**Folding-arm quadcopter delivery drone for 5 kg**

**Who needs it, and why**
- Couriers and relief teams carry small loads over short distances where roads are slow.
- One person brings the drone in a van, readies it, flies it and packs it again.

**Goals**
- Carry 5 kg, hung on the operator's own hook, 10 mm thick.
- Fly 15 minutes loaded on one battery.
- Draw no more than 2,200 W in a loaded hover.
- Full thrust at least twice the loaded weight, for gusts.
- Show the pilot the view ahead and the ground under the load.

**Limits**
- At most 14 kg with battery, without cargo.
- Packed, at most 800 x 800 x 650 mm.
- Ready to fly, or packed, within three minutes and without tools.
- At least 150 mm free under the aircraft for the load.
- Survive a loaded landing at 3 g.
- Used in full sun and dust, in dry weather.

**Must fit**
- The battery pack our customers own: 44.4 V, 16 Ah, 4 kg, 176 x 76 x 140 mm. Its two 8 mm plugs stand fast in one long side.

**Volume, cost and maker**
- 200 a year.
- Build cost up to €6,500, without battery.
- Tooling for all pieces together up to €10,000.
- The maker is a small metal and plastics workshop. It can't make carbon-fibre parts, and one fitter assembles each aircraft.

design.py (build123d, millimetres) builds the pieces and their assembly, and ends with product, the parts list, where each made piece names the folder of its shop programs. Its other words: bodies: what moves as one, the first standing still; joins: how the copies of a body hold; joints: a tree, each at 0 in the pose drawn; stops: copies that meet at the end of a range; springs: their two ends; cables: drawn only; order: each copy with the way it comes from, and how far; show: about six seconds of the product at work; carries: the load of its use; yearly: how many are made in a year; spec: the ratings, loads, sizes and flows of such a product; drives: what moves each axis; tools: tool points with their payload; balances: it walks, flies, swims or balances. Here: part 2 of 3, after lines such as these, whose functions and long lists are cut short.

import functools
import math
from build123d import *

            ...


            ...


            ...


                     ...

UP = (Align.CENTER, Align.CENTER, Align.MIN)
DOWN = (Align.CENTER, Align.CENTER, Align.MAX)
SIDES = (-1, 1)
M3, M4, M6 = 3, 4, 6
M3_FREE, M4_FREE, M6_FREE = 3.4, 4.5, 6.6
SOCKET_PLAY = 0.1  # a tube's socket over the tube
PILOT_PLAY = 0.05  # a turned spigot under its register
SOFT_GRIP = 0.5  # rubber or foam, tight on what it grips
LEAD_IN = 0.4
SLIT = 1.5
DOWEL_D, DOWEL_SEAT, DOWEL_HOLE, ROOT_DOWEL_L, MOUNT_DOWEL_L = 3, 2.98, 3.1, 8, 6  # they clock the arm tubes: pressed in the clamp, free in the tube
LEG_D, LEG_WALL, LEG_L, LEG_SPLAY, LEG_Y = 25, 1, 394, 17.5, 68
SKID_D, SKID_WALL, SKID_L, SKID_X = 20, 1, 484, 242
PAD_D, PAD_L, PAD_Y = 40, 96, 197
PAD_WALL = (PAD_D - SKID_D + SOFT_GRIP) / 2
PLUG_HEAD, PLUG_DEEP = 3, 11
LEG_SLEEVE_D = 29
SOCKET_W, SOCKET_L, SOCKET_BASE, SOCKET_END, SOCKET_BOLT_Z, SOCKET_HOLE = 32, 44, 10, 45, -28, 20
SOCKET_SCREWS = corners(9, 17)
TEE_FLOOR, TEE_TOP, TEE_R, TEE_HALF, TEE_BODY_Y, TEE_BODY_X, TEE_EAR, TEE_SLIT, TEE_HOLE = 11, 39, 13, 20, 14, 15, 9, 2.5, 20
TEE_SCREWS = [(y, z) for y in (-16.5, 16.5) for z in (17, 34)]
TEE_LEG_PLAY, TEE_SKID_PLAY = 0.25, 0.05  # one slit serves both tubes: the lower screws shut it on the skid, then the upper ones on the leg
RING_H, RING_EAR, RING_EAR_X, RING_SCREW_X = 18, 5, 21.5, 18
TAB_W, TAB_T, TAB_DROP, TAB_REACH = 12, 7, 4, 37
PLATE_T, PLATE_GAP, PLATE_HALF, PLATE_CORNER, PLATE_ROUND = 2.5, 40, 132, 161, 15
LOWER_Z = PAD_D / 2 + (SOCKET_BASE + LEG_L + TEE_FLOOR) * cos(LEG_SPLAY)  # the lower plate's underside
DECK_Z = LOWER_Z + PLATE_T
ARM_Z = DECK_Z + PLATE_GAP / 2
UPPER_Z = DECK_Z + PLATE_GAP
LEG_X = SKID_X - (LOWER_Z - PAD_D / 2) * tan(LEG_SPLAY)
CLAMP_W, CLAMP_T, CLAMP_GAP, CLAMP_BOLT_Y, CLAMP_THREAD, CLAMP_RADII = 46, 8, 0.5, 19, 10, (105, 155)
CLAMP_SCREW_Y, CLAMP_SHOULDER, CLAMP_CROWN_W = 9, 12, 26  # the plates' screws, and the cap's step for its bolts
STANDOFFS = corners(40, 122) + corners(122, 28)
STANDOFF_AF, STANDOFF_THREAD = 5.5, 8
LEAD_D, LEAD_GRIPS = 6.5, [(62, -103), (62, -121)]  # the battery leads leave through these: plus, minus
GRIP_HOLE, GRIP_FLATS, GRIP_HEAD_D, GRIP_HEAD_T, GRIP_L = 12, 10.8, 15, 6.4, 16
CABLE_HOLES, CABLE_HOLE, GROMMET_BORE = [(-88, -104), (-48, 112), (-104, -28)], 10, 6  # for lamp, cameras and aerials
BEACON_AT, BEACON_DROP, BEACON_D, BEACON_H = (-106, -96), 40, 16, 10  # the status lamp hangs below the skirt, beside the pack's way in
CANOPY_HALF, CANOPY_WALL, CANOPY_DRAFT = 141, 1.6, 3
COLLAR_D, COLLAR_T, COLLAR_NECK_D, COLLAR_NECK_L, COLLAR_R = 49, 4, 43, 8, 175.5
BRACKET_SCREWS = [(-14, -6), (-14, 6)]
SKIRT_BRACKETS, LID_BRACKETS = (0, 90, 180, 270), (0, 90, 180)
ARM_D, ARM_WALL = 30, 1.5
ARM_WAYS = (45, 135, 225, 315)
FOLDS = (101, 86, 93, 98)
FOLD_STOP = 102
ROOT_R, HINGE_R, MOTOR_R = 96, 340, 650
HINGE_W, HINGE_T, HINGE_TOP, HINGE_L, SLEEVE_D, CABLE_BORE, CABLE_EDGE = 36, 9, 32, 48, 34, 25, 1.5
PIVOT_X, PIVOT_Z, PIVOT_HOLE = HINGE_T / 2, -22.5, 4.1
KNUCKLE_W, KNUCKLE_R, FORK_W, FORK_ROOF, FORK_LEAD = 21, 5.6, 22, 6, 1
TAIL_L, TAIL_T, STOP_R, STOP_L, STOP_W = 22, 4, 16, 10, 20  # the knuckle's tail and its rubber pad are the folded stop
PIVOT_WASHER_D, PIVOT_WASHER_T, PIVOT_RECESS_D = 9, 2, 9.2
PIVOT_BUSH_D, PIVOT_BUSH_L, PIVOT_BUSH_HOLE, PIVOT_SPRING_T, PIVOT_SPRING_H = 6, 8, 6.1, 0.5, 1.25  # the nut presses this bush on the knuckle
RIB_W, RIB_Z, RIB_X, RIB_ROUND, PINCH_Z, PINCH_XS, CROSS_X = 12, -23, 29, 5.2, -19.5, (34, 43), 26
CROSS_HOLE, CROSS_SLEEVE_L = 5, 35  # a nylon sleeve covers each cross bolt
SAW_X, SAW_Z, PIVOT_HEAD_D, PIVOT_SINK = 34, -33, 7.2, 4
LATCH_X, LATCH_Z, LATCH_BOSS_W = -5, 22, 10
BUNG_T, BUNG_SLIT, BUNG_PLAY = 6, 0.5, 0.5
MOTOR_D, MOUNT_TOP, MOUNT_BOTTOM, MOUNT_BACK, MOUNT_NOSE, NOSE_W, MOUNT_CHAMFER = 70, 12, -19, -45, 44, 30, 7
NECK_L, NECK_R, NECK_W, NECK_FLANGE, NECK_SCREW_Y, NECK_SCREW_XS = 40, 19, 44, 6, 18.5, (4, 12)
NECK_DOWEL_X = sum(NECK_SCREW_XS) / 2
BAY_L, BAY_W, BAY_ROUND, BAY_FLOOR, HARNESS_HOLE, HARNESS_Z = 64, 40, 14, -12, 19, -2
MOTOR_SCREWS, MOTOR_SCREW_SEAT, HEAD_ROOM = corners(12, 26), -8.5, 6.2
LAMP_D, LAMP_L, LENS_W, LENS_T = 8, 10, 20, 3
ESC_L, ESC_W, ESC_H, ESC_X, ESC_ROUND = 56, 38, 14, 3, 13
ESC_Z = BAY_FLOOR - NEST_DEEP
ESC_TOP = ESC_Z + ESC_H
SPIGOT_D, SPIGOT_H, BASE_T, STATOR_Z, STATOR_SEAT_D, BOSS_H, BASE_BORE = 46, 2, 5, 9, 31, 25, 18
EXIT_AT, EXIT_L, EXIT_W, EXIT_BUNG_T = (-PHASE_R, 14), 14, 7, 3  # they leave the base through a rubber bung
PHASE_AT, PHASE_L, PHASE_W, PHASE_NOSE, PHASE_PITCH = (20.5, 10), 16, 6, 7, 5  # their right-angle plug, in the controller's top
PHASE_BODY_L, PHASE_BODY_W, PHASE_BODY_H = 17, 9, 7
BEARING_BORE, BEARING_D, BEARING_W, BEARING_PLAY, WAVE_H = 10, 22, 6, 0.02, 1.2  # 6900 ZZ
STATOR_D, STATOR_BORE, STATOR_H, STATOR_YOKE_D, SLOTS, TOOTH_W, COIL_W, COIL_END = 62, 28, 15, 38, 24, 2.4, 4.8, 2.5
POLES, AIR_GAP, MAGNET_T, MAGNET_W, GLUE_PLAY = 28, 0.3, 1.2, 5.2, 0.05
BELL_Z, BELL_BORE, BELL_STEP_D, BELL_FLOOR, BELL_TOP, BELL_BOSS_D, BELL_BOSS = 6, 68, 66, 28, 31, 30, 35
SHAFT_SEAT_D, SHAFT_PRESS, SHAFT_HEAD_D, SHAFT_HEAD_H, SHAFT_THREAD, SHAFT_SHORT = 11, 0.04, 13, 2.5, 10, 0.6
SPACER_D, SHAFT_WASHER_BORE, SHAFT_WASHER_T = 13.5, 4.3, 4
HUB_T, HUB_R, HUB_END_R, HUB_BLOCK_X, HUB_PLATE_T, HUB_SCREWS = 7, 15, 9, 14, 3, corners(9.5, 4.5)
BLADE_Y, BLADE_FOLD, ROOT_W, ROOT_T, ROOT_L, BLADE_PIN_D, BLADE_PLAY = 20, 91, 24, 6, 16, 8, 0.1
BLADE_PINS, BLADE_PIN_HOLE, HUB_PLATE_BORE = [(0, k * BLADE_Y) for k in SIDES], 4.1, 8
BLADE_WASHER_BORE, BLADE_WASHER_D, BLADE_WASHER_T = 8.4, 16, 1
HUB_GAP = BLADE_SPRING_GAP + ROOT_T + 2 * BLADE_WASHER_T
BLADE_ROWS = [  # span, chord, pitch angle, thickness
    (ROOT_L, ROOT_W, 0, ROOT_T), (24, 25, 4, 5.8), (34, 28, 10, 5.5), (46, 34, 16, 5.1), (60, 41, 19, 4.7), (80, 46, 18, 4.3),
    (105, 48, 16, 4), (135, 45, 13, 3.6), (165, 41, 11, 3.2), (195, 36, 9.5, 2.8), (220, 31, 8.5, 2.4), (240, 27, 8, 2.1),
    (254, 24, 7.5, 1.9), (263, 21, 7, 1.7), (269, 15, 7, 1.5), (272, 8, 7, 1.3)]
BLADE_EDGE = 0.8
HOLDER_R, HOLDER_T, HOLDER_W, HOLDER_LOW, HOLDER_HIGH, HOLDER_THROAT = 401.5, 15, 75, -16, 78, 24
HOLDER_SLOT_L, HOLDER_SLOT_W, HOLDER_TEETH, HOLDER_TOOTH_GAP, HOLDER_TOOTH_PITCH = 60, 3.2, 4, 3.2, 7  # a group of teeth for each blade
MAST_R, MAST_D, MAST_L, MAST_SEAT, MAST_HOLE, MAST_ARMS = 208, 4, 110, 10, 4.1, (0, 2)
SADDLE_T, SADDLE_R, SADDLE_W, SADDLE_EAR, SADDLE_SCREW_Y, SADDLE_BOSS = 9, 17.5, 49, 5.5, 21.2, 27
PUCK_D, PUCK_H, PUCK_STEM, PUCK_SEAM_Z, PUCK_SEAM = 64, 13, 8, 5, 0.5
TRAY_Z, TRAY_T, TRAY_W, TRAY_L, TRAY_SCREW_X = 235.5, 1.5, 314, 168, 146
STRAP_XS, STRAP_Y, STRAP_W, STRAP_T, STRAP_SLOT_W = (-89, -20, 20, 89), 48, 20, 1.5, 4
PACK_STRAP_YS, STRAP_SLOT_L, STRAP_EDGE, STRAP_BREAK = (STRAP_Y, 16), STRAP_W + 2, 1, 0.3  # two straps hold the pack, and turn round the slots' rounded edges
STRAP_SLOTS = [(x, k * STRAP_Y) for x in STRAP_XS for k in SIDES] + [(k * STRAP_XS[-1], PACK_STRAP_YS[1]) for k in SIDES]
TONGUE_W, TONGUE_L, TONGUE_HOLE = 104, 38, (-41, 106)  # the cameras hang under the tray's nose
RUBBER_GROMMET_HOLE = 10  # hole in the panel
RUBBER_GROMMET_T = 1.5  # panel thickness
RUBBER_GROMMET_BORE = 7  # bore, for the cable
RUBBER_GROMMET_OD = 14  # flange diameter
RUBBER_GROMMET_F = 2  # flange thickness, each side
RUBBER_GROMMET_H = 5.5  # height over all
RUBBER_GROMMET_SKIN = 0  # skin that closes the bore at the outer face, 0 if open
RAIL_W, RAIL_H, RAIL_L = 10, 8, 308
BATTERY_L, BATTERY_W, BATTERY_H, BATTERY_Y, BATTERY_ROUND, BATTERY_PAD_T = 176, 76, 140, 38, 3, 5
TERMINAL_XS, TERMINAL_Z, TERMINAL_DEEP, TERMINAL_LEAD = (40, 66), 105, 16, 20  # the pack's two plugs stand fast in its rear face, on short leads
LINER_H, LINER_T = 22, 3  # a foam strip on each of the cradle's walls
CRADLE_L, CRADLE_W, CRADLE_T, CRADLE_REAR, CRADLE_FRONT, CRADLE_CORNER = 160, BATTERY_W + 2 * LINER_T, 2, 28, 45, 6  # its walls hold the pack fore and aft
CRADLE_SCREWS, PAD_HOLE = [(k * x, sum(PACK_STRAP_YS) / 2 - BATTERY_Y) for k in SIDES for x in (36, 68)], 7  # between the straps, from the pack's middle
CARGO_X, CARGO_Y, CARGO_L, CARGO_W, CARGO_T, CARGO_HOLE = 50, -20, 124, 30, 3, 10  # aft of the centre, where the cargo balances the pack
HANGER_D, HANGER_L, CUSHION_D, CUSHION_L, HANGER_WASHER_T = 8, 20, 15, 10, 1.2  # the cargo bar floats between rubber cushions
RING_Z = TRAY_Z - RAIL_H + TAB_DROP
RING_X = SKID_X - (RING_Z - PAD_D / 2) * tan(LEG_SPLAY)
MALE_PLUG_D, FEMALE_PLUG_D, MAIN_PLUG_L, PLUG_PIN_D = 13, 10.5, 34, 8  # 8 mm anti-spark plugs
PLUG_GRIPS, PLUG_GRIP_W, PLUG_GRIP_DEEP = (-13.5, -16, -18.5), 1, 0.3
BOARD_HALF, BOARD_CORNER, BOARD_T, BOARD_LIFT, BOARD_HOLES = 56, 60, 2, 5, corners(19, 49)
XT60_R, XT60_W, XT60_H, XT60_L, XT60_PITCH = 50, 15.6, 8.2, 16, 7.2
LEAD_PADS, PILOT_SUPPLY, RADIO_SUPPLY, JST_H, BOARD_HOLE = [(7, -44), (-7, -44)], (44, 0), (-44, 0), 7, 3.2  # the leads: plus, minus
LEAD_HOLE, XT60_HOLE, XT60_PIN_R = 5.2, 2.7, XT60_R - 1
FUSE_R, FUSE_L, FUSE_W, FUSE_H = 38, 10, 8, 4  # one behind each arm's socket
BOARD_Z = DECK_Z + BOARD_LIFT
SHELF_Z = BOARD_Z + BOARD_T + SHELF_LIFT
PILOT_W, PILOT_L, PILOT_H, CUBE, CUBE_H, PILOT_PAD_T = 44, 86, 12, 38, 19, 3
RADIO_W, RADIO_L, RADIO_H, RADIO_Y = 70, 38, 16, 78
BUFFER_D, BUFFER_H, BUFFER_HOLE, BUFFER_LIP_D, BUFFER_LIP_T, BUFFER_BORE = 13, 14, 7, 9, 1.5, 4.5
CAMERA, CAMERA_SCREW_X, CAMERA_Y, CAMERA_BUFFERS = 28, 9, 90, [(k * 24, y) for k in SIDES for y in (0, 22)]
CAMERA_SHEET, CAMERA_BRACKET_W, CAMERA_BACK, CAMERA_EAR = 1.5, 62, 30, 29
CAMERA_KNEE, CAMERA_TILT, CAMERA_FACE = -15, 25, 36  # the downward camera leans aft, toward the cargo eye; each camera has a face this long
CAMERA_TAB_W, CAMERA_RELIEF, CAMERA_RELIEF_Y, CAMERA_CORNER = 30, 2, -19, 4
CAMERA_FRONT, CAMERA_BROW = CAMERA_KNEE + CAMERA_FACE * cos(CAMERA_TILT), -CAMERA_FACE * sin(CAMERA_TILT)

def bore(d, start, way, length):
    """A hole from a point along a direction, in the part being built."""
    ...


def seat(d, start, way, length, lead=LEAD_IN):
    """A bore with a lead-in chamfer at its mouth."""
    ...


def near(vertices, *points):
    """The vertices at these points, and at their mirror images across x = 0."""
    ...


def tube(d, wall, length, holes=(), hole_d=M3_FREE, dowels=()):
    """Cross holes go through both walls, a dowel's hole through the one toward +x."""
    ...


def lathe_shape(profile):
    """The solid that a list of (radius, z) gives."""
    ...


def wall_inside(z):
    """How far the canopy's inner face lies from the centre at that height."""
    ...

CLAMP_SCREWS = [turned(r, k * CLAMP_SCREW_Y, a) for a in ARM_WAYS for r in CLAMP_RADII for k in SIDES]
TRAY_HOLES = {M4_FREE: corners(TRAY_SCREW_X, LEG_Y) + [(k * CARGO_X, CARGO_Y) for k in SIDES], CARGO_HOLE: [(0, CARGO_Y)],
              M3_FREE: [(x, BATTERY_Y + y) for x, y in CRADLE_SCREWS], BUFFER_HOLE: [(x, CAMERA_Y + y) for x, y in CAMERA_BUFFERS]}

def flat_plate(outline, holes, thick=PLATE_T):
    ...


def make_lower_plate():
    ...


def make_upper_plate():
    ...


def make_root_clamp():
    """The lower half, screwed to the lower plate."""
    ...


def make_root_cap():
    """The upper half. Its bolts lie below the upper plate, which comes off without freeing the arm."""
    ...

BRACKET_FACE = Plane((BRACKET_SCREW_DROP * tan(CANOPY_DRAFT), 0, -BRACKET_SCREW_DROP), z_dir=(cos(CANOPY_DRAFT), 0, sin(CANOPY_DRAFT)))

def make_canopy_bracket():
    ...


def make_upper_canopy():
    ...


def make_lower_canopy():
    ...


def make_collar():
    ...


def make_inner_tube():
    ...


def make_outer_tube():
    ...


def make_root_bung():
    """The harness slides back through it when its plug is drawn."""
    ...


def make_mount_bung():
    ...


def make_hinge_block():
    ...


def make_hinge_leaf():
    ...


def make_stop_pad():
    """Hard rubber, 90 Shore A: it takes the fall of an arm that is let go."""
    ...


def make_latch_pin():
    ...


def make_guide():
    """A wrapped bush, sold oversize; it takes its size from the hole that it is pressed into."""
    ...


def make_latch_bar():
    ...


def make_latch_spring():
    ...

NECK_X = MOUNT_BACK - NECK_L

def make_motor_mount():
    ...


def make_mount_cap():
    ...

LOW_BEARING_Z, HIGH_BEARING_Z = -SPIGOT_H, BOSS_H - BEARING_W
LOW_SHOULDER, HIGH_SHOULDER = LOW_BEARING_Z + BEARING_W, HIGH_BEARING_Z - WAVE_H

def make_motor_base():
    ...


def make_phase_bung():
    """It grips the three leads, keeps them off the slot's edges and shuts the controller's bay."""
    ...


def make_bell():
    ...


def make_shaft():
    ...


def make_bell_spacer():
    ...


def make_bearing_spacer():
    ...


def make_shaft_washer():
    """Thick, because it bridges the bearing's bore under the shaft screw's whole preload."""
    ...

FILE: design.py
def make_stator():
    with BuildPart() as stator:
        with BuildSketch():
            Circle(STATOR_D / 2)
            Circle(STATOR_D / 2 - 1.2, mode=Mode.SUBTRACT)
            with PolarLocations(STATOR_D / 2, SLOTS, 180 / SLOTS):
                Rectangle(4, 1.6, mode=Mode.SUBTRACT)
            Circle(STATOR_YOKE_D / 2)
            with PolarLocations((STATOR_D + STATOR_YOKE_D) / 4 - 0.5, SLOTS):
                Rectangle((STATOR_D - STATOR_YOKE_D) / 2, TOOTH_W)
            Circle(STATOR_BORE / 2, mode=Mode.SUBTRACT)
        extrude(amount=STATOR_H)
        seat(STATOR_BORE, (0, 0, 0), (0, 0, 1), STATOR_H)
    return stator.part


def make_windings():
    inner, outer = STATOR_YOKE_D / 2 + 0.5, STATOR_D / 2 - 1.6
    with BuildPart() as windings:
        with Locations((0, 0, STATOR_H / 2)):
            with PolarLocations((inner + outer) / 2, SLOTS):
                Box(outer - inner, COIL_W, STATOR_H + 2 * COIL_END)
                Box(outer - inner, TOOTH_W, STATOR_H, mode=Mode.SUBTRACT)
        with BuildSketch(Plane.XY.offset(-COIL_END)):  # the links from coil to coil
            Circle(inner + 1)
            Circle(inner - 2.5, mode=Mode.SUBTRACT)
        extrude(amount=2)
    return windings.part


def make_magnet_ring():
    face = STATOR_D / 2 + AIR_GAP
    with BuildPart() as ring:
        with BuildSketch():
            Circle((BELL_BORE - GLUE_PLAY) / 2)
            Circle(face + MAGNET_T, mode=Mode.SUBTRACT)
            with PolarLocations(face, POLES):
                Rectangle(MAGNET_T + 0.2, MAGNET_W, align=(Align.MIN, Align.CENTER))
        extrude(amount=STATOR_H)
        chamfer(ring.edges().filter_by(GeomType.CIRCLE).group_by(SortBy.RADIUS)[-1], 0.3)
    return ring.part


def make_wave_washer(bore_d, d, thick, high):
    """Three waves, at their working height."""
    def wave(radius):
        return Edge.make_spline([(radius * cos(a), radius * sin(a), (high - thick) / 2 * (1 + cos(3 * a))) for a in range(0, 360, 10)], periodic=True)
    with BuildPart() as washer:
        extrude(Face.make_surface_from_curves(wave(bore_d / 2), wave(d / 2)), amount=thick, dir=(0, 0, 1))
    return washer.part


def phase_key(tight):
    """The three-pole plug's nose: one end round, one square."""
    with BuildSketch() as key:
        SlotOverall(PHASE_L + tight, PHASE_W + tight)
        Rectangle((PHASE_L + tight) / 2, PHASE_W + tight, align=(Align.MAX, Align.CENTER))
    return key.sketch


def make_phase_plug():
    """It hangs on the motor's leads and is pushed in by finger. The motor's base stands 2 mm over it, so it can't back out."""
    nose = phase_key(0.04)
    with BuildPart() as plug:
        with BuildSketch():
            RectangleRounded(PHASE_BODY_L, PHASE_BODY_W, 2)
        extrude(amount=PHASE_BODY_H)
        extrude(nose, amount=PHASE_NOSE, dir=(0, 0, -1))
        chamfer(plug.edges().group_by(Axis.Z)[0], 2 * LEAD_IN)
    return plug.part


def make_controller():
    socket = phase_key(0)
    with BuildPart() as controller:
        with BuildSketch():
            RectangleRounded(ESC_L, ESC_W, ESC_ROUND)
        extrude(amount=ESC_H)
        chamfer(controller.edges().group_by(Axis.Z)[0], LEAD_IN)
        with BuildSketch(Plane.XY.offset(ESC_H)):
            with Locations((PHASE_AT[0] - ESC_X, PHASE_AT[1])):
                add(socket)
        extrude(amount=-PHASE_NOSE - 0.5, mode=Mode.SUBTRACT)
    return controller.part


def make_arm_lamp():
    with BuildPart() as lamp:
        with BuildSketch():  # its lens sits on the housing's nose
            RectangleRounded(LENS_W, LENS_W, 3)
        extrude(amount=LENS_T)
        chamfer(lamp.edges().group_by(Axis.Z)[-1], 2)
        Cylinder((LAMP_D - GLUE_PLAY) / 2, LAMP_L, align=DOWN)
    return lamp.part


# ---------------------------------------------------------------- propeller

@functools.cache
def hub_outline():
    lean = math.degrees(math.asin((HUB_R - HUB_END_R) / BLADE_Y))
    x, y = turned(HUB_R, 0, lean)
    u, v = turned(HUB_END_R, 0, lean)
    with BuildSketch() as outline:
        Circle(HUB_R)
        with Locations(BLADE_PINS):
            Circle(HUB_END_R)
        Polygon((x, -y), (x, y), (u, BLADE_Y + v), (-u, BLADE_Y + v), (-x, y), (-x, -y), (-u, -BLADE_Y - v), (u, -BLADE_Y - v), align=None)
    return outline.sketch


def make_hub():
    lean, outline = BLADE_FOLD - 90, hub_outline()
    middle = BLADE_Y - ROOT_W / 2 / cos(lean)
    end = middle - HUB_BLOCK_X * tan(lean)
    with BuildPart() as hub:
        extrude(outline, amount=HUB_T, dir=(0, 0, 1))
        with BuildSketch(Plane.XY.offset(HUB_T)):  # the block that stops the folded blades
            Polygon((HUB_BLOCK_X, -end), (HUB_BLOCK_X, end), (0, middle), (-HUB_BLOCK_X, end), (-HUB_BLOCK_X, -end), (0, -middle), align=None)
            add(outline, mode=Mode.INTERSECT)
            with Locations(BLADE_PINS):
                Circle(ROOT_W / 2 + 0.5, mode=Mode.SUBTRACT)
        extrude(amount=HUB_GAP)
        seat(SHAFT_HEAD_D, (0, 0, 0), (0, 0, 1), HUB_T + HUB_GAP)
        with Locations(HUB_SCREWS):
            Hole(M3_FREE / 2)
        with Locations(BLADE_PINS):
            Hole(M4 / 2)
    return hub.part


HUB_PLATE_HOLES = {M3_FREE: HUB_SCREWS, BLADE_PIN_HOLE: BLADE_PINS, HUB_PLATE_BORE: [(0, 0)]}


def make_hub_plate():
    outline = hub_outline()
    with BuildPart() as plate:
        extrude(outline, amount=HUB_PLATE_T, dir=(0, 0, 1))
        for d, places in HUB_PLATE_HOLES.items():
            with Locations(places):
                Hole(d / 2)
    return plate.part


def make_blade_sleeve():
    """The blade's pivot, which its screw clamps between hub and plate."""
    return tube(BLADE_PIN_D, (BLADE_PIN_D - BLADE_PIN_HOLE) / 2, HUB_GAP)


def blade_section(span, chord, pitch, thick, hand):
    """An aerofoil with a land on each edge; the leading edge lies toward hand * y."""
    square = max(0, 1 - (span - ROOT_L) / 30) ** 2  # the root's rectangle fades out
    land = BLADE_EDGE + (thick - BLADE_EDGE) * square
    places = (0, 0.08, 0.2, 0.35, 0.55, 0.78, 1)
    fullness = (0, 0.55, 0.9, 1, 0.86, 0.5, 0)
    skins = [[Vector(span, hand * (0.5 - s) * chord * cos(pitch), (0.5 - s) * chord * sin(pitch) + k * land / 2 + share * f * (thick - land))
              for s, f in zip(places, fullness)] for k, share in ((1, 0.9), (-1, -0.1))]
    return Wire([Edge.make_spline(skins[0], parameters=list(places)), Edge.make_line(skins[0][-1], skins[1][-1]),
                 Edge.make_spline(skins[1][::-1], parameters=[1 - s for s in places[::-1]]), Edge.make_line(skins[1][0], skins[0][0])])


def blade(hand):
    wing = Solid.make_loft([blade_section(*row, hand) for row in BLADE_ROWS])
    with BuildPart() as piece:
        with BuildSketch():
            Circle(ROOT_W / 2)
            Rectangle(ROOT_L, ROOT_W, align=(Align.MIN, Align.CENTER))
            Circle((BLADE_PIN_D + BLADE_PLAY) / 2, mode=Mode.SUBTRACT)
        extrude(amount=ROOT_T / 2, both=True)
        add(wing)
    return piece.part


def make_blade_ccw():
    return blade(1)


def make_blade_cw():
    return blade(-1)


HUB_Z = MOUNT_TOP + BELL_BOSS
BLADE_Z = HUB_Z + HUB_T + HUB_GAP - BLADE_WASHER_T - ROOT_T / 2


def make_blade_holder():
    half = HOLDER_W / 2
    with BuildPart() as holder:
        with BuildSketch() as outline:
            side = [(HOLDER_THROAT / 2, -9), (HOLDER_THROAT / 2 + 4, HOLDER_LOW), (half - 7, HOLDER_LOW), (half, 4), (half, HOLDER_HIGH)]
            Polygon(*side, *[(-x, y) for x, y in side[::-1]], align=None)
            fillet(outline.vertices().group_by(Axis.Y)[-1], 10)
            Circle((ARM_D - SOFT_GRIP) / 2, mode=Mode.SUBTRACT)
            with PolarLocations(ARM_D / 2, 4, 0, 180, endpoint=True):  # reliefs that let it spring over the tube
                Trapezoid(7, 12, 80, rotation=90, mode=Mode.SUBTRACT)
            with Locations((0, BLADE_Z)):
                Rectangle(HOLDER_SLOT_L, HOLDER_SLOT_W, mode=Mode.SUBTRACT)
                with GridLocations(HOLDER_SLOT_L - HOLDER_TOOTH_GAP - (HOLDER_TEETH - 1) * HOLDER_TOOTH_PITCH, 0, 2, 1):
                    with GridLocations(HOLDER_TOOTH_PITCH, 0, HOLDER_TEETH, 1):
                        Rectangle(HOLDER_TOOTH_GAP, 10, mode=Mode.SUBTRACT)
        extrude(amount=HOLDER_T)
    return holder.part


# ---------------------------------------------------------------- satellite receivers

def saddle_half(k, boss):
    with BuildPart() as half:
        with BuildSketch(Plane.YZ) as section:
            Circle(SADDLE_R)
            Rectangle(SADDLE_W, 2 * SADDLE_EAR)
            if boss:
                Rectangle(SADDLE_T, 2 * boss)
            with Locations((0, k * (CLAMP_GAP + SADDLE_W / 2))):
                Rectangle(2 * SADDLE_W, SADDLE_W, mode=Mode.INTERSECT)
            fillet([v for v in section.vertices() if abs(math.hypot(v.X, v.Y) - SADDLE_R) < 0.01], 2.5)
            Circle(ARM_D / 2, mode=Mode.SUBTRACT)
        extrude(amount=SADDLE_T / 2, both=True)
        for side in SIDES:
            bore(M3_FREE if boss else M3, (0, side * SADDLE_SCREW_Y, 0), (0, 0, k), SADDLE_R)
        if boss:
            seat(MAST_HOLE, (0, 0, boss), (0, 0, -1), MAST_SEAT)
    return half.part


def make_mast_saddle():
    return saddle_half(1, SADDLE_BOSS)


def make_mast_strap():
    return saddle_half(-1, 0)


def make_mast():
    with BuildPart() as mast:
        Cylinder(MAST_D / 2, MAST_L, align=UP)
    return mast.part


def make_receiver():
    with BuildPart() as puck:
        with BuildSketch(Plane.XZ):
            with BuildLine():
                Polyline((PUCK_D / 2 - 10, PUCK_H), (0, PUCK_H), (0, 0), (PUCK_D / 2 - 6, 0), (PUCK_D / 2 - 2, 2))
                ThreePointArc((PUCK_D / 2 - 2, 2), (PUCK_D / 2, 6), (PUCK_D / 2 - 3, 10.5))
                Line((PUCK_D / 2 - 3, 10.5), (PUCK_D / 2 - 10, PUCK_H))
            make_face()
            with Locations((PUCK_D / 2, PUCK_SEAM_Z)):  # between its two shells
                Rectangle(3 * PUCK_SEAM, PUCK_SEAM, mode=Mode.SUBTRACT)
        revolve(axis=Axis.Z)
        with BuildSketch(Plane.XY.offset(4)) as nose:  # points the way of flight
            with Locations((0, PUCK_D / 2 + 1)):
                RegularPolygon(9, 3, rotation=90)
            fillet(nose.vertices(), 2.5)
        extrude(amount=5)
        Cylinder(5, PUCK_STEM, align=DOWN)
        bore(MAST_HOLE, (0, 0, -PUCK_STEM), (0, 0, 1), MAST_SEAT)
    return puck.part


# ---------------------------------------------------------------- landing gear and tray

SOCKET_FACE = Plane((0, 0, 0), x_dir=(cos(LEG_SPLAY), 0, -sin(LEG_SPLAY)), z_dir=(sin(LEG_SPLAY), 0, cos(LEG_SPLAY)))  # level, as a leg sees it
LEG_HOLE = LEG_L + SOCKET_BASE + SOCKET_BOLT_Z


def make_leg():
    return tube(LEG_D, LEG_WALL, LEG_L, [LEG_HOLE], M4_FREE)


def make_skid():
    return tube(SKID_D, SKID_WALL, SKID_L)


def make_skid_pad():
    return tube(PAD_D, PAD_WALL, PAD_L)


def make_leg_socket():
    with BuildPart() as socket:
        with BuildSketch(Plane.XY.offset(-SOCKET_BASE)):
            RectangleRounded(SOCKET_W, SOCKET_L, 4)
        extrude(amount=2 * SOCKET_BASE)
        split(bisect_by=SOCKET_FACE, keep=Keep.BOTTOM)
        with BuildSketch(Plane.XY.offset(-SOCKET_BASE)):
            Circle(LEG_SLEEVE_D / 2)
        extrude(amount=SOCKET_BASE - SOCKET_END)
        seat(LEG_D + SOCKET_PLAY, (0, 0, -SOCKET_END), (0, 0, 1), SOCKET_END - SOCKET_BASE)
        Hole(SOCKET_HOLE / 2)
        bore(M4_FREE, (0, -SOCKET_L, SOCKET_BOLT_Z), (0, 1, 0), 2 * SOCKET_L)
        for place in SOCKET_SCREWS:
            bore(M3, SOCKET_FACE.from_local_coords(place), -SOCKET_FACE.z_dir, 2 * SOCKET_BASE)
    return socket.part


def make_tee():
    with BuildPart() as tee:
        with BuildSketch(Plane.XZ):
            Circle(TEE_R)
            x, z = turned(TEE_R, 0, math.degrees(math.atan2(TEE_R, TEE_BODY_X) - math.acos(TEE_R / math.hypot(TEE_R, TEE_BODY_X))))
            Polygon((x, z), (TEE_BODY_X, TEE_R), (-TEE_BODY_X, TEE_R), (-x, z), align=None)
        extrude(amount=TEE_BODY_Y, both=True)
        with BuildSketch(Plane.XZ) as stub:
            Circle(TEE_R)
            Rectangle(2 * TEE_EAR, TEE_R, align=(Align.CENTER, Align.MIN))
            fillet(near(stub.vertices(), (TEE_EAR, math.sqrt(TEE_R ** 2 - TEE_EAR ** 2))), 4)
        extrude(amount=TEE_HALF, both=True)
        with BuildSketch(Plane.XY.offset(TEE_R)) as socket:
            Circle(LEG_SLEEVE_D / 2)
            Rectangle(2 * TEE_EAR, 2 * TEE_HALF)
            fillet([v for v in socket.vertices() if abs(abs(v.X) - TEE_EAR) < 0.01 and abs(v.Y) < TEE_BODY_Y], 4)
        extrude(amount=TEE_TOP - TEE_R)
        seat(LEG_D + TEE_LEG_PLAY, (0, 0, TEE_TOP), (0, 0, -1), TEE_TOP - TEE_FLOOR)
        bore(TEE_HOLE, (0, 0, TEE_FLOOR / 2), (0, 0, 1), TEE_TOP)
        for k in SIDES:
            seat(SKID_D + TEE_SKID_PLAY, (0, k * TEE_HALF, 0), (0, -k, 0), TEE_HALF)
        Box(TEE_SLIT, 2 * TEE_HALF, TEE_TOP, align=UP, mode=Mode.SUBTRACT)
        for y, z in TEE_SCREWS:
            bore(M3_FREE, (0, y, z), (1, 0, 0), TEE_R)
            bore(M3, (0, y, z), (-1, 0, 0), TEE_R)
    return tee.part


def on_leg(x, z):
    """A level offset from the leg's axis, in the leg's own x and z."""
    return turned(x, z, -LEG_SPLAY)


TAB_SCREW = on_leg(TRAY_SCREW_X - RING_X, -TAB_DROP)


def make_tray_clamp():
    root = -LEG_SLEEVE_D / 2 - 0.5
    with BuildPart() as clamp:
        with BuildSketch() as plan:
            Circle(LEG_SLEEVE_D / 2)
            Rectangle(RING_EAR_X, 2 * RING_EAR, align=(Align.MIN, Align.CENTER))
            Rectangle(TAB_REACH + 5, TAB_W, align=(Align.MAX, Align.CENTER))
            fillet([v for v in plan.vertices() if abs(math.hypot(v.X, v.Y) - LEG_SLEEVE_D / 2) < 0.01], 2.5)
        extrude(amount=RING_H / 2, both=True)
        seat(LEG_D + SOCKET_PLAY, (0, 0, RING_H / 2), (0, 0, -1), RING_H)
        with BuildSketch(Plane.XZ) as side:
            tip = [on_leg(-TAB_REACH, z) for z in (-TAB_DROP, -TAB_DROP - TAB_T)]
            foot = [(root, z - (root - x) * tan(LEG_SPLAY)) for x, z in tip]
            Polygon((RING_EAR_X, -RING_H), (RING_EAR_X, RING_H), (root, RING_H), foot[0], *tip, foot[1], (root, -RING_H), align=None)
            fillet([v for v in side.vertices() if abs(v.X - root) < 0.01 and abs(v.Y) < RING_H / 2], 3)
        extrude(amount=LEG_SLEEVE_D, both=True, mode=Mode.INTERSECT)
        Box(RING_EAR_X, SLIT, RING_H, align=(Align.MIN, Align.CENTER, Align.CENTER), mode=Mode.SUBTRACT)
        bore(M3_FREE, (RING_SCREW_X, 0, 0), (0, -1, 0), RING_H)
        bore(M3, (RING_SCREW_X, 0, 0), (0, 1, 0), RING_H)
        bore(M4_FREE, (TAB_SCREW[0], 0, TAB_SCREW[1]), -SOCKET_FACE.z_dir, TAB_T + 1)
    return clamp.part


def make_rail():
    with BuildPart() as rail:
        Box(RAIL_L, RAIL_W, RAIL_H)
        with Locations([(k * TRAY_SCREW_X, 0) for k in SIDES]):
            Hole(M4_FREE / 2)
    return rail.part


def slot_edges(face):
    return [edge for opening in face.inner_wires() if len(opening.edges()) > 1 for edge in opening.edges()]


def make_tray():
    with BuildSketch() as outline:
        Rectangle(TRAY_W, TRAY_L)
        Rectangle(TONGUE_W, TRAY_L / 2 + TONGUE_L, align=(Align.CENTER, Align.MIN))
        fillet(outline.vertices(), 4)
        with Locations(TONGUE_HOLE):
            Circle(RUBBER_GROMMET_HOLE / 2, mode=Mode.SUBTRACT)
        with Locations(STRAP_SLOTS):
            SlotCenterToCenter(STRAP_SLOT_L, STRAP_SLOT_W, rotation=90, mode=Mode.SUBTRACT)
    plate = flat_plate(outline.sketch, TRAY_HOLES, TRAY_T)
    with BuildPart() as tray:
        add(plate)
        fillet(slot_edges(tray.faces().sort_by(Axis.Z)[0]), STRAP_EDGE)
        chamfer(slot_edges(tray.faces().sort_by(Axis.Z)[-1]), STRAP_BREAK)
    return tray.part


def make_cradle():
    """A channel; the pack is lifted in over its low rear wall."""
    t, inside = CRADLE_T, CRADLE_W / 2
    with BuildPart() as cradle:
        with BuildSketch(Plane.YZ) as section:
            Polygon((-inside - t, CRADLE_REAR), (-inside - t, 0), (inside + t, 0), (inside + t, CRADLE_FRONT),
                    (inside, CRADLE_FRONT), (inside, t), (-inside, t), (-inside, CRADLE_REAR), align=None)
            fillet(near(section.vertices(), (inside, t)), t)
            fillet(near(section.vertices(), (inside + t, 0)), 2 * t)
        extrude(amount=CRADLE_L / 2, both=True)
        fillet([e for e in cradle.edges().filter_by(Axis.Y) if e.center().Z > CRADLE_REAR - 1], CRADLE_CORNER)
        with Locations(CRADLE_SCREWS):
            Hole(M3_FREE / 2)
    return cradle.part


def make_cargo_bar():
    with BuildPart() as bar:
        with BuildSketch():
            SlotOverall(CARGO_L, CARGO_W)
            Circle(M6_FREE / 2, mode=Mode.SUBTRACT)
            with Locations([(k * CARGO_X, 0) for k in SIDES]):
                Circle(CARGO_HOLE / 2, mode=Mode.SUBTRACT)
        extrude(amount=CARGO_T)
    return bar.part


def make_cushion():
    return tube(CUSHION_D, (CUSHION_D - HANGER_D) / 2, CUSHION_L)


def pad(w, l, t, holes=()):
    with BuildPart() as piece:
        with BuildSketch():
            RectangleRounded(w, l, 4)
            for place in holes:
                with Locations(place):
                    Circle(PAD_HOLE / 2, mode=Mode.SUBTRACT)
        extrude(amount=t)
    return piece.part


BATTERY_PAD = (CRADLE_L - 2, BATTERY_W - 6, BATTERY_PAD_T, CRADLE_SCREWS)
PILOT_PAD = (PILOT_W - 4, PILOT_L - 6, PILOT_PAD_T)


def make_battery_pad():
    return pad(*BATTERY_PAD)


def make_cradle_liner():
    return pad(CRADLE_L - 2, LINER_H, LINER_T)


def make_autopilot_pad():
    return pad(*PILOT_PAD)


def strap(path, radius):
    """A closed band round the outside of path; z = 0 is the tray's underside."""
    with BuildPart() as band:
        with BuildSketch(Plane.XZ) as loop:
            Polygon(*path, align=None)
            fillet(loop.vertices(), radius)
            inside = loop.sketch_local
            offset(amount=STRAP_T)
            add(inside, mode=Mode.SUBTRACT)
        extrude(amount=STRAP_W / 2, both=True)
    return band.part


def make_battery_strap():
    x, top = BATTERY_L / 2, TRAY_T + CRADLE_T + BATTERY_PAD_T + BATTERY_H
    return strap([(-x, 0), (x, 0), (x, top), (-x, top)], 2 * STRAP_EDGE)


def make_spare_strap():
    x = BATTERY_L / 2
    return strap([(-x, -22), (-66, -50), (-30, -60), (40, -51), (76, -38), (x, -18), (x, 12), (66, 20), (44, 16), (16, TRAY_T),
                  (-16, TRAY_T), (-44, 22), (-68, 28), (-x, 14)], 12)


def make_battery():
    with BuildPart() as battery:
        Box(BATTERY_L, BATTERY_W, BATTERY_H, align=UP)
        fillet(battery.edges(), BATTERY_ROUND)
        for x, d in zip(TERMINAL_XS, (FEMALE_PLUG_D, MALE_PLUG_D)):
            bore(d + GLUE_PLAY, (x, -BATTERY_W / 2, TERMINAL_Z), (0, 1, 0), TERMINAL_DEEP)
            bore(LEAD_D, (x, -BATTERY_W / 2, TERMINAL_Z), (0, 1, 0), TERMINAL_DEEP + TERMINAL_LEAD)
    return battery.part


def grip_rings(r):
    """The grooves that the fingers grip, as part of a plug's profile."""
    return [p for z in PLUG_GRIPS for p in ((r, z), (r - PLUG_GRIP_DEEP, z - PLUG_GRIP_W / 2), (r, z - PLUG_GRIP_W))]


def make_male_plug():
    """Its pin lies sunk in a shroud."""
    r, mouth, pin = MALE_PLUG_D / 2, FEMALE_PLUG_D / 2 + 0.1, PLUG_PIN_D / 2
    return lathe_shape([(0, 0), (3.8, 0), (r - 0.7, -7), (r - 0.7, -12), (r, -12), *grip_rings(r), (r, 0.5 - MAIN_PLUG_L), (r - 0.5, -MAIN_PLUG_L),
                        (mouth, -MAIN_PLUG_L), (mouth, -16), (pin, -16), (pin, 6 - MAIN_PLUG_L), (0, 6 - MAIN_PLUG_L)])


def make_female_plug():
    r, pin = FEMALE_PLUG_D / 2, PLUG_PIN_D / 2
    return lathe_shape([(0, 0), (3.8, 0), (r, -9), *grip_rings(r), (r, 0.7 - MAIN_PLUG_L), (r - 0.7, -MAIN_PLUG_L), (pin, -MAIN_PLUG_L), (pin, -18), (0, -18)])


# ---------------------------------------------------------------- electronics

def make_power_board():
    with BuildPart() as board:
        with BuildSketch():
            Rectangle(2 * BOARD_HALF, 2 * BOARD_HALF)
            Rectangle(2 * BOARD_CORNER, 2 * BOARD_CORNER, rotation=45, mode=Mode.INTERSECT)
            with Locations(BOARD_HOLES):
                Circle(BOARD_HOLE / 2, mode=Mode.SUBTRACT)
            with Locations(LEAD_PADS):
                Circle(LEAD_HOLE / 2, mode=Mode.SUBTRACT)
            with Locations([turned(XT60_PIN_R, k * XT60_PITCH / 2, a) for a in ARM_WAYS for k in SIDES]):
                Circle(XT60_HOLE / 2, mode=Mode.SUBTRACT)
        extrude(amount=BOARD_T)
    return board.part


def xt60(length, wall):
    with BuildPart() as body:
        with BuildSketch(Plane.YZ) as section:
            with Locations((0, XT60_H / 2)):
                Rectangle(XT60_W - 2 * wall, XT60_H - 2 * wall)
            chamfer(section.vertices().group_by(Axis.X)[0], 2.6 - wall / 2)  # the key
        extrude(amount=length)
    return body.part


def make_arm_socket():
    back, nose = xt60(XT60_L / 2, 0), xt60(XT60_L, 0.9)
    with BuildPart() as socket:
        add([back, nose])
    return socket.part


def make_arm_plug():
    shell, mouth = xt60(XT60_L, 0), xt60(XT60_L / 2, 0.92)
    with BuildPart() as plug:
        add(shell)
        add(mouth, mode=Mode.SUBTRACT)
    return plug.part

def make_arm_fuse():
    with BuildPart() as fuse:
        Box(FUSE_L, FUSE_W, FUSE_H, align=UP)
        fillet(fuse.edges().filter_by(Axis.Z), 0.5)
    return fuse.part


def make_autopilot():
    with BuildPart() as pilot:
        with BuildSketch():
            RectangleRounded(PILOT_W, PILOT_L, 3)
        extrude(amount=PILOT_H)
        with BuildSketch(Plane.XY.offset(PILOT_H)):
            RectangleRounded(CUBE, CUBE, 3)
        extrude(amount=CUBE_H)
        chamfer(pilot.edges().group_by(Axis.Z)[-1], 1.5)
        with Locations([(x, k * y, PILOT_H) for x in (-13, 0, 13) for y in (26, 36) for k in SIDES]):  # sockets
            Box(10, 4, 3, align=DOWN, mode=Mode.SUBTRACT)
    return pilot.part


def make_radio():
    with BuildPart() as radio:
        Box(RADIO_W, RADIO_L, RADIO_H, align=UP)
        fillet(radio.edges().filter_by(Axis.Z), 3)
        with Locations((0, 0, RADIO_H)):
            with GridLocations(7, 0, 8, 1):
                Box(3, RADIO_L, 2, align=DOWN, mode=Mode.SUBTRACT)
    return radio.part


def make_camera():
    with BuildPart() as camera:
        Box(CAMERA, CAMERA, 18, align=UP)
        fillet(camera.edges().filter_by(Axis.Z), 3)
        Cylinder(7.5, 30, align=UP)
        bore(11, (0, 0, 30), (0, 0, -1), 1)
        for k in SIDES:
            bore(M3, (k * CAMERA_SCREW_X, 0, 0), (0, 0, 1), 6)
    return camera.part


CAMERA_SEATS = [Pos(0, CAMERA_FRONT, CAMERA_BROW - CAMERA_FACE / 2) * Rot(-90, 0, 0),  # forward, and down
                Pos(0, CAMERA_KNEE, 0) * Rot(-CAMERA_TILT, 0, 0) * Pos(0, CAMERA_FACE / 2, -CAMERA_SHEET) * Rot(180, 0, 0)]


def make_camera_bracket():
    t, foot = CAMERA_SHEET, CAMERA_BROW - CAMERA_FACE
    outer = [(CAMERA_KNEE, 0), (CAMERA_FRONT, CAMERA_BROW)]
    inner = [(CAMERA_KNEE - t * tan(CAMERA_TILT / 2), -t), (CAMERA_FRONT - t, CAMERA_BROW - t * tan((90 - CAMERA_TILT) / 2))]
    with BuildPart() as bracket:
        with BuildSketch(Plane.YZ) as section:
            Polygon((-CAMERA_BACK, 0), (-CAMERA_BACK, -t), *inner, (CAMERA_FRONT - t, foot), (CAMERA_FRONT, foot), *outer[::-1], align=None)
            fillet(near(section.vertices(), *inner), t)
            fillet(near(section.vertices(), *outer), 2 * t)
        extrude(amount=CAMERA_TAB_W / 2, both=True)
        with BuildSketch():  # two ears reach forward past the bent tab
            with Locations((0, -CAMERA_BACK)):
                RectangleRounded(CAMERA_BRACKET_W, CAMERA_BACK + CAMERA_EAR, CAMERA_CORNER, align=(Align.CENTER, Align.MIN))
            with Locations((0, CAMERA_RELIEF_Y)):
                Rectangle(CAMERA_TAB_W + 2 * CAMERA_RELIEF, CAMERA_BACK + CAMERA_EAR, align=(Align.CENTER, Align.MIN), mode=Mode.SUBTRACT)
            with Locations(CAMERA_BUFFERS):
                Circle(BUFFER_HOLE / 2, mode=Mode.SUBTRACT)
        extrude(amount=-t)
        with Locations([camera * Pos(k * CAMERA_SCREW_X, 0, 0) for camera in CAMERA_SEATS for k in SIDES]):
            Cylinder(M3_FREE / 2, 4 * t, mode=Mode.SUBTRACT)
    return bracket.part


def make_status_lamp():
    """An all-round beacon; one screw through its middle holds it on a standoff."""
    with BuildPart() as lamp:
        Cylinder(BEACON_D / 2, BEACON_H, align=DOWN)
        fillet(lamp.edges().group_by(Axis.Z)[0], 4)
        Hole(M3_FREE / 2)
    return lamp.part


# ---------------------------------------------------------------- standard parts

def screw(d, length, head_d, head_h, key, round_top=0.0, cross=False):
    with BuildPart() as piece:
        Cylinder(head_d / 2, head_h, align=UP)
        if round_top:
            fillet(piece.edges().group_by(Axis.Z)[-1], round_top)
        else:
            chamfer(piece.edges().group_by(Axis.Z)[-1], d / 12)
        Cylinder(d / 2, length, align=DOWN)
        chamfer(piece.edges().group_by(Axis.Z)[0], 0.12 * d)
        with BuildSketch(Plane.XY.offset(head_h)):
            if cross:
                Rectangle(key, 1)
                Rectangle(1, key)
            else:
                RegularPolygon(key / 2, 6, major_radius=False)
        extrude(amount=-0.55 * head_h, mode=Mode.SUBTRACT)
    return piece.part


@functools.cache
def make_cap_screw(d, length):  # ISO 4762
    return screw(d, length, *{M3: (5.5, 3, 2.5), M4: (7, 4, 3)}[d])


@functools.cache
def make_button_screw(d, length):  # ISO 7380
    return screw(d, length, *{M3: (5.7, 1.65, 2, 1.4), M4: (7.6, 2.2, 2.5, 1.9)}[d])


def make_pan_screw():  # ISO 7045 M4 x 10
    return screw(M4, 10, 8, 3.1, 4.2, 1.7, cross=True)


@functools.cache
def make_lock_nut(d):  # ISO 10511
    flats, body, high = {M3: (5.5, 2.4, 4), M4: (7, 3.2, 5), M6: (10, 5.2, 7)}[d]
    with BuildPart() as nut:
        with BuildSketch():
            RegularPolygon(flats / 2, 6, major_radius=False)
        extrude(amount=body)
        with Locations((0, 0, body)):
            Cone(0.47 * flats, 0.4 * flats, high - body, align=UP)
        Hole(d / 2)
    return nut.part


def make_ring(bore_d, d, high):
    return tube(d, (d - bore_d) / 2, high)


def make_bearing_ring(bore_d, d):
    a, b, c = bore_d / 2, d / 2, 0.3
    return lathe_shape([(a + c, 0), (b - c, 0), (b, c), (b, BEARING_W - c), (b - c, BEARING_W), (a + c, BEARING_W), (a, BEARING_W - c), (a, c)])


def make_standoff(length):
    with BuildPart() as standoff:
        with BuildSketch():
            RegularPolygon(STANDOFF_AF / 2, 6, major_radius=False, rotation=30)
        extrude(amount=length)
        bore(M3, (0, 0, 0), (0, 0, 1), STANDOFF_THREAD)
        bore(M3, (0, 0, length), (0, 0, -1), STANDOFF_THREAD)
    return standoff.part


def make_buffer():
    """A hollow damper ball, buttoned into the tray and the camera bracket."""
    r, neck, lip, low = BUFFER_BORE / 2, BUFFER_HOLE / 2, BUFFER_LIP_D / 2, -BUFFER_H - CAMERA_SHEET
    with BuildPart() as buffer:
        with BuildSketch(Plane.XZ):
            with BuildLine():
                Polyline((lip, 0), (neck, 0), (neck, TRAY_T), (lip, TRAY_T), (neck, TRAY_T + BUFFER_LIP_T), (r, TRAY_T + BUFFER_LIP_T), (r, -1))
                ThreePointArc((r, -1), (BUFFER_D / 2 - 1, -BUFFER_H / 2), (r, 1 - BUFFER_H))
                Polyline((r, 1 - BUFFER_H), (r, low - BUFFER_LIP_T), (neck, low - BUFFER_LIP_T), (lip, low), (neck, low), (neck, -BUFFER_H), (lip, -BUFFER_H))
                ThreePointArc((lip, -BUFFER_H), (BUFFER_D / 2, -BUFFER_H / 2), (lip, 0))
            make_face()
        revolve(axis=Axis.Z)
    return buffer.part


@functools.cache
def make_dowel(length):  # ISO 2338
    with BuildPart() as dowel:
        Cylinder(DOWEL_D / 2, length, align=UP)
        chamfer(dowel.edges().filter_by(GeomType.CIRCLE), 0.3)
    return dowel.part


def make_lead_grip():
    hole, tail = GRIP_HOLE / 2, GRIP_L - GRIP_HEAD_T
    snap = lathe_shape([(0, 0), (hole - 0.1, 0), (hole - 0.1, PLATE_T), (hole + 0.5, PLATE_T), (hole - 0.9, tail), (0, tail)])
    with BuildPart() as bushing:
        add(snap)
        Box(2 * GRIP_HOLE, GRIP_FLATS - 0.2, 2 * GRIP_L, mode=Mode.INTERSECT)
        with BuildSketch():
            Circle(GRIP_HEAD_D / 2)
            Rectangle(GRIP_HEAD_D, GRIP_FLATS + 2.4, mode=Mode.INTERSECT)
        extrude(amount=-GRIP_HEAD_T)
        Hole(LEAD_D / 2)
    return bushing.part


def make_grommet():
    r, hole, lip = GROMMET_BORE / 2, CABLE_HOLE / 2, 0.625 * CABLE_HOLE
    return lathe_shape([(r, -2), (lip, -2), (lip, 0), (hole, 0), (hole, PLATE_T), (lip, PLATE_T), (lip, PLATE_T + 2), (r, PLATE_T + 2)])


def make_rubber_grommet_grommet():
    with BuildPart() as grommet:
        with Locations((0, 0, RUBBER_GROMMET_F / 2), (0, 0, -RUBBER_GROMMET_T - RUBBER_GROMMET_F / 2)):
            Cylinder(RUBBER_GROMMET_OD / 2, RUBBER_GROMMET_F)
        fillet(grommet.edges(), 0.4 * RUBBER_GROMMET_F)
        with Locations((0, 0, -RUBBER_GROMMET_T / 2)):
            Cylinder(RUBBER_GROMMET_HOLE / 2, RUBBER_GROMMET_T)  # the groove that the panel sits in
        with Locations((0, 0, RUBBER_GROMMET_F - RUBBER_GROMMET_SKIN)):
            Cylinder(RUBBER_GROMMET_BORE / 2, RUBBER_GROMMET_H - RUBBER_GROMMET_SKIN, align=(Align.CENTER, Align.CENTER, Align.MAX), mode=Mode.SUBTRACT)
        rims = grommet.edges().filter_by(GeomType.CIRCLE).filter_by(lambda e: abs(e.radius - RUBBER_GROMMET_BORE / 2) < 0.01).sort_by(Axis.Z)
        fillet(rims[:1] if RUBBER_GROMMET_SKIN else rims, 0.2 * RUBBER_GROMMET_F)
    return grommet.part


def make_end_plug():
    r, ribs = SKID_D / 2, SKID_D / 2 - SKID_WALL + 0.04
    return lathe_shape([(0, 0), (r - 3, 0), (r - 3, -PLUG_DEEP), (ribs - 0.5, -PLUG_DEEP), (ribs, 1 - PLUG_DEEP), (ribs, 0), (r, 0),
                        (r, PLUG_HEAD - 1), (r - 1, PLUG_HEAD), (0, PLUG_HEAD)])


def make_eye_bolt():
    with BuildPart() as bolt:
        Cylinder(M6 / 2, 13, align=DOWN)
        Cylinder(10, 2.7, align=UP)
        with Locations((0, 0, 2.7)):
            Cone(9.8, 2.2, 3.3, align=UP)
        with Locations(Location((0, 0, 18), (90, 0, 0))):
            Torus(14, 4)
    return bolt.part


# ---------------------------------------------------------------- places

FLIP, ALONG_X, TO_PLUS_Y, TO_MINUS_Y = Rot(180, 0, 0), Rot(0, 90, 0), Rot(-90, 0, 0), Rot(90, 0, 0)
ARMS = range(4)
PIVOT = Pos(HINGE_R + PIVOT_X, 0, PIVOT_Z)
INNER = [Pos(0, 0, ARM_Z) * Rot(0, 0, a) for a in ARM_WAYS]
OUTER = [arm * PIVOT * Rot(0, fold, 0) * PIVOT.inverse() for arm, fold in zip(INNER, FOLDS)]
BLOCKS = [arm * Pos(HINGE_R, 0, 0) for arm in INNER]
LEAVES = [arm * Pos(HINGE_R, 0, 0) for arm in OUTER]
ROOTS = [arm * Pos(r, 0, 0) for arm in INNER for r in CLAMP_RADII]
STOP_SEATS = [arm * PIVOT * Rot(0, FOLD_STOP, 0) * Pos(STOP_R, 0, 0) for arm in INNER]
CROSSINGS = [half * Pos(k * CROSS_X, 0, 0) * TO_PLUS_Y for k, halves in zip(SIDES, (BLOCKS, LEAVES)) for half in halves]
BUSH_SEATS = [leaf * Pos(PIVOT_X, -KNUCKLE_W / 2, PIVOT_Z) * TO_MINUS_Y for leaf in LEAVES]
MOUNTS = [arm * Pos(MOTOR_R, 0, 0) for arm in OUTER]
MOTORS = [mount * Pos(0, 0, MOUNT_TOP) for mount in MOUNTS]
HUBS = [mount * Pos(0, 0, HUB_Z) for mount in MOUNTS]
BLADES = [[mount * Pos(0, k * BLADE_Y, BLADE_Z) * Rot(0, 0, k * (90 + BLADE_FOLD)) for k in SIDES] for mount in MOUNTS]
SADDLES = [INNER[i] * Pos(MAST_R, 0, 0) for i in MAST_ARMS]
MAST_Z = ARM_Z + SADDLE_BOSS - MAST_SEAT
PUCKS = [Pos(*turned(MAST_R, 0, ARM_WAYS[i]), MAST_Z + MAST_L - MAST_SEAT + PUCK_STEM) for i in MAST_ARMS]
LEG_SIDES = [(k, y) for k in SIDES for y in (-LEG_Y, LEG_Y)]
SOCKETS = [Pos(k * LEG_X, y, LOWER_Z) * Rot(0, 0, 90 - 90 * k) * Rot(0, -LEG_SPLAY, 0) for k, y in LEG_SIDES]
TEES = [socket * Pos(0, 0, -SOCKET_BASE - LEG_L - TEE_FLOOR) for socket in SOCKETS]
RINGS = [socket * Pos(0, 0, (RING_Z - LOWER_Z) / cos(LEG_SPLAY)) for socket in SOCKETS]
SKIDS = [Pos(k * SKID_X, 0, PAD_D / 2) * TO_PLUS_Y for k in SIDES]
BRACKETS = [Rot(0, 0, a) * Pos(wall_inside(z), 0, z) for z, ways in ((LOWER_Z, SKIRT_BRACKETS), (UPPER_Z, LID_BRACKETS)) for a in ways]
CANOPY_SEATS = [bracket * BRACKET_FACE.location * Pos(0, 0, CANOPY_WALL) for bracket in BRACKETS]
XT60S = [Rot(0, 0, a) * Pos(XT60_R, 0, BOARD_Z + BOARD_T) for a in ARM_WAYS]
PILOT_Z = SHELF_Z + PLATE_T + PILOT_PAD_T
CAMERA_MOUNT = Pos(0, CAMERA_Y, TRAY_Z - BUFFER_H)
CAMERAS = [CAMERA_MOUNT * camera for camera in CAMERA_SEATS]
BEACON = Pos(*BEACON_AT, LOWER_Z - BEACON_DROP)
TRAY_TOP = TRAY_Z + TRAY_T
CRADLE = Pos(0, BATTERY_Y, TRAY_TOP)
BATTERY = CRADLE * Pos(0, 0, CRADLE_T + BATTERY_PAD_T)
HANGERS = [Pos(k * CARGO_X, CARGO_Y, TRAY_Z) * FLIP for k in SIDES]
CUSHION_FITTED = (HANGER_L - CARGO_T) / 2  # squeezed by 15 %
CARGO_Z = TRAY_Z - CUSHION_FITTED - CARGO_T
MAIN_PLUGS = [Pos(111.5, -126, 253) * Rot(0, -15, 0), Pos(100.5, -113, 234.5) * Rot(0, 4, 0)]
BATTERY_PLUGS = [BATTERY * Pos(x, TERMINAL_DEEP - BATTERY_W / 2, TERMINAL_Z) * TO_PLUS_Y for x in TERMINAL_XS]

if __name__ == "__main__":
    bearing_inner, bearing_outer = make_bearing_ring(BEARING_BORE, 13.8), make_bearing_ring(14.4, BEARING_D)

    def copies(piece, places):
        return [place * piece for place in places]

    assembly = Compound(children=[
        Pos(0, 0, LOWER_Z) * make_lower_plate(),  # Lower plate-1
        Pos(0, 0, UPPER_Z) * make_upper_plate(),  # Upper plate-1
        *copies(make_root_clamp(), ROOTS),  # Root clamp
        *copies(make_dowel(ROOT_DOWEL_L), [root * Pos(0, 0, -PLATE_GAP / 2) for root in ROOTS[::2]]),  # Root dowel
        *copies(make_root_cap(), ROOTS),  # Root cap
        *copies(make_cap_screw(M3, 20), [root * Pos(0, k * CLAMP_BOLT_Y, CLAMP_SHOULDER) for root in ROOTS for k in SIDES]),  # Root bolt
        *copies(make_button_screw(M3, 8), [Pos(x, y, 0) * side for side in (Pos(0, 0, LOWER_Z) * FLIP, Pos(0, 0, UPPER_Z + PLATE_T)) for x, y in CLAMP_SCREWS]),  # Root screw
        *copies(make_standoff(PLATE_GAP), [Pos(x, y, DECK_Z) for x, y in STANDOFFS]),  # Frame standoff
        *copies(make_button_screw(M3, 8), [Pos(x, y, 0) * side for side in (Pos(0, 0, LOWER_Z) * FLIP, Pos(0, 0, UPPER_Z + PLATE_T)) for x, y in STANDOFFS]),  # Standoff screw
        *copies(make_canopy_bracket(), BRACKETS),  # Canopy bracket
        *copies(make_button_screw(M3, 10), [b * Pos(x, y, PLATE_T) for b in BRACKETS for x, y in BRACKET_SCREWS]),  # Bracket screw
        Pos(0, 0, ARM_Z) * make_lower_canopy(),  # Lower canopy-1
        Pos(0, 0, ARM_Z) * make_upper_canopy(),  # Upper canopy-1
        *copies(make_ring(4.3, 9, 1), CANOPY_SEATS),  # Canopy washer
        *copies(make_pan_screw(), [seat * Pos(0, 0, 0.8) for seat in CANOPY_SEATS]),  # Canopy screw
        *copies(make_collar(), [arm * Pos(COLLAR_R, 0, 0) * ALONG_X for arm in INNER]),  # Collar
        *copies(make_inner_tube(), [arm * Pos(ROOT_R, 0, 0) * ALONG_X for arm in INNER]),  # Inner tube
        *copies(make_root_bung(), [arm * Pos(ROOT_R, 0, 0) * ALONG_X for arm in INNER]),  # Root bung
        *copies(make_hinge_block(), BLOCKS),  # Hinge block
        *copies(make_stop_pad(), STOP_SEATS),  # Stop pad
        *copies(make_guide(), [b * Pos(LATCH_X, 0, LATCH_Z) for b in BLOCKS]),  # Latch bush
        *copies(make_latch_bar(), [b * Pos(LATCH_X, 0, LATCH_Z) for b in BLOCKS]),  # Latch bar
        *copies(make_latch_pin(), [b * Pos(LATCH_X, 0, LATCH_Z) for b in BLOCKS]),  # Latch pin
        *copies(make_latch_spring(), [b * Pos(LATCH_X, 0, HINGE_TOP) for b in BLOCKS]),  # Latch spring
        *copies(make_hinge_leaf(), LEAVES),  # Hinge leaf
        *copies(make_ring(4.3, PIVOT_WASHER_D, PIVOT_WASHER_T), [b * Pos(PIVOT_X, FORK_W / 2, PIVOT_Z) * TO_MINUS_Y for b in BLOCKS]),  # Pivot washer
        *copies(make_ring(PIVOT_HOLE, PIVOT_BUSH_D, PIVOT_BUSH_L), BUSH_SEATS),  # Pivot bush
        *copies(make_wave_washer(4.3, PIVOT_WASHER_D, PIVOT_SPRING_T, PIVOT_SPRING_H), [b * Pos(0, 0, PIVOT_BUSH_L) for b in BUSH_SEATS]),  # Pivot spring
        *copies(make_cap_screw(M4, 40), [b * Pos(PIVOT_X, HINGE_W / 2 - PIVOT_SINK, PIVOT_Z) * TO_PLUS_Y for b in LEAVES]),  # Pivot bolt
        *copies(make_lock_nut(M4), [b * Pos(0, 0, PIVOT_BUSH_L + PIVOT_SPRING_H) for b in BUSH_SEATS]),  # Pivot nut
        *copies(make_ring(3.2, CROSS_HOLE - PILOT_PLAY, CROSS_SLEEVE_L), [c * Pos(0, 0, -CROSS_SLEEVE_L / 2) for c in CROSSINGS]),  # Bolt sleeve
        *copies(make_cap_screw(M3, 40), [c * Pos(0, 0, CROSS_SLEEVE_L / 2) for c in CROSSINGS]),  # Sleeve bolt
        *copies(make_lock_nut(M3), [c * Pos(0, 0, -CROSS_SLEEVE_L / 2) * FLIP for c in CROSSINGS]),  # Sleeve nut
        *copies(make_button_screw(M3, 12), [h * Pos(k * x, RIB_W / 2, PINCH_Z) * TO_PLUS_Y for k, halves in zip(SIDES, (BLOCKS, LEAVES)) for h in halves for x in PINCH_XS]),  # Sleeve screw
        *copies(make_outer_tube(), [leaf * Pos(HINGE_T, 0, 0) * ALONG_X for leaf in LEAVES]),  # Outer tube
        *copies(make_motor_mount(), MOUNTS),  # Motor mount
        *copies(make_dowel(MOUNT_DOWEL_L), [m * Pos(NECK_X + NECK_DOWEL_X, 0, -NECK_R) for m in MOUNTS]),  # Mount dowel
        *copies(make_mount_bung(), [m * Pos((MOUNT_BACK - BAY_L / 2 - BUNG_T) / 2, 0, HARNESS_Z) * ALONG_X for m in MOUNTS]),  # Mount bung
        *copies(make_mount_cap(), [m * Pos(NECK_X, 0, 0) for m in MOUNTS]),  # Mount cap
        *copies(make_cap_screw(M3, 12), [m * Pos(NECK_X + x, k * NECK_SCREW_Y, NECK_FLANGE) for m in MOUNTS for x in NECK_SCREW_XS for k in SIDES]),  # Cap screw
        *copies(make_controller(), [m * Pos(ESC_X, 0, ESC_Z) for m in MOUNTS]),  # Speed controller
        *copies(make_arm_lamp(), [m * Pos(MOUNT_NOSE, 0, HARNESS_Z) * ALONG_X for m in MOUNTS]),  # Arm lamp
        *copies(make_motor_base(), MOTORS),  # Motor base
        *copies(make_cap_screw(M3, 25), [m * Pos(x, y, MOTOR_SCREW_SEAT) * FLIP for m in MOUNTS for x, y in MOTOR_SCREWS]),  # Motor screw
        *copies(make_phase_plug(), [m * Pos(*PHASE_AT, ESC_TOP) for m in MOUNTS]),  # Phase plug
        *copies(make_phase_bung(), [m * Pos(*EXIT_AT, BASE_T - EXIT_BUNG_T) for m in MOTORS]),  # Phase bung
        *copies(make_stator(), [m * Pos(0, 0, STATOR_Z) for m in MOTORS]),  # Stator
        *copies(make_windings(), [m * Pos(0, 0, STATOR_Z) for m in MOTORS]),  # Windings
        *copies(bearing_outer, [m * Pos(0, 0, z) for m in MOTORS for z in (LOW_BEARING_Z, HIGH_BEARING_Z)]),  # Bearing outer ring
        *copies(bearing_inner, [m * Pos(0, 0, z) for m in MOTORS for z in (LOW_BEARING_Z, HIGH_BEARING_Z)]),  # Bearing inner ring
        *copies(make_wave_washer(17.8, 21.6, 0.3, WAVE_H), [m * Pos(0, 0, HIGH_BEARING_Z - WAVE_H) for m in MOTORS]),  # Wave washer
        *copies(make_bell(), MOTORS),  # Bell
        *copies(make_magnet_ring(), [m * Pos(0, 0, STATOR_Z) for m in MOTORS]),  # Magnet ring
        *copies(make_shaft(), MOTORS),  # Shaft
        *copies(make_bearing_spacer(), [m * Pos(0, 0, LOW_SHOULDER) for m in MOTORS]),  # Bearing spacer
        *copies(make_bell_spacer(), [m * Pos(0, 0, BOSS_H) for m in MOTORS]),  # Bell spacer
        *copies(make_shaft_washer(), [m * Pos(0, 0, LOW_BEARING_Z) * FLIP for m in MOTORS]),  # Shaft washer
        *copies(make_button_screw(M4, 10), [m * Pos(0, 0, LOW_BEARING_Z - SHAFT_WASHER_T) * FLIP for m in MOTORS]),  # Shaft screw
        *copies(make_hub(), HUBS),  # Hub
        *copies(make_hub_plate(), [h * Pos(0, 0, HUB_T + HUB_GAP) for h in HUBS]),  # Hub plate
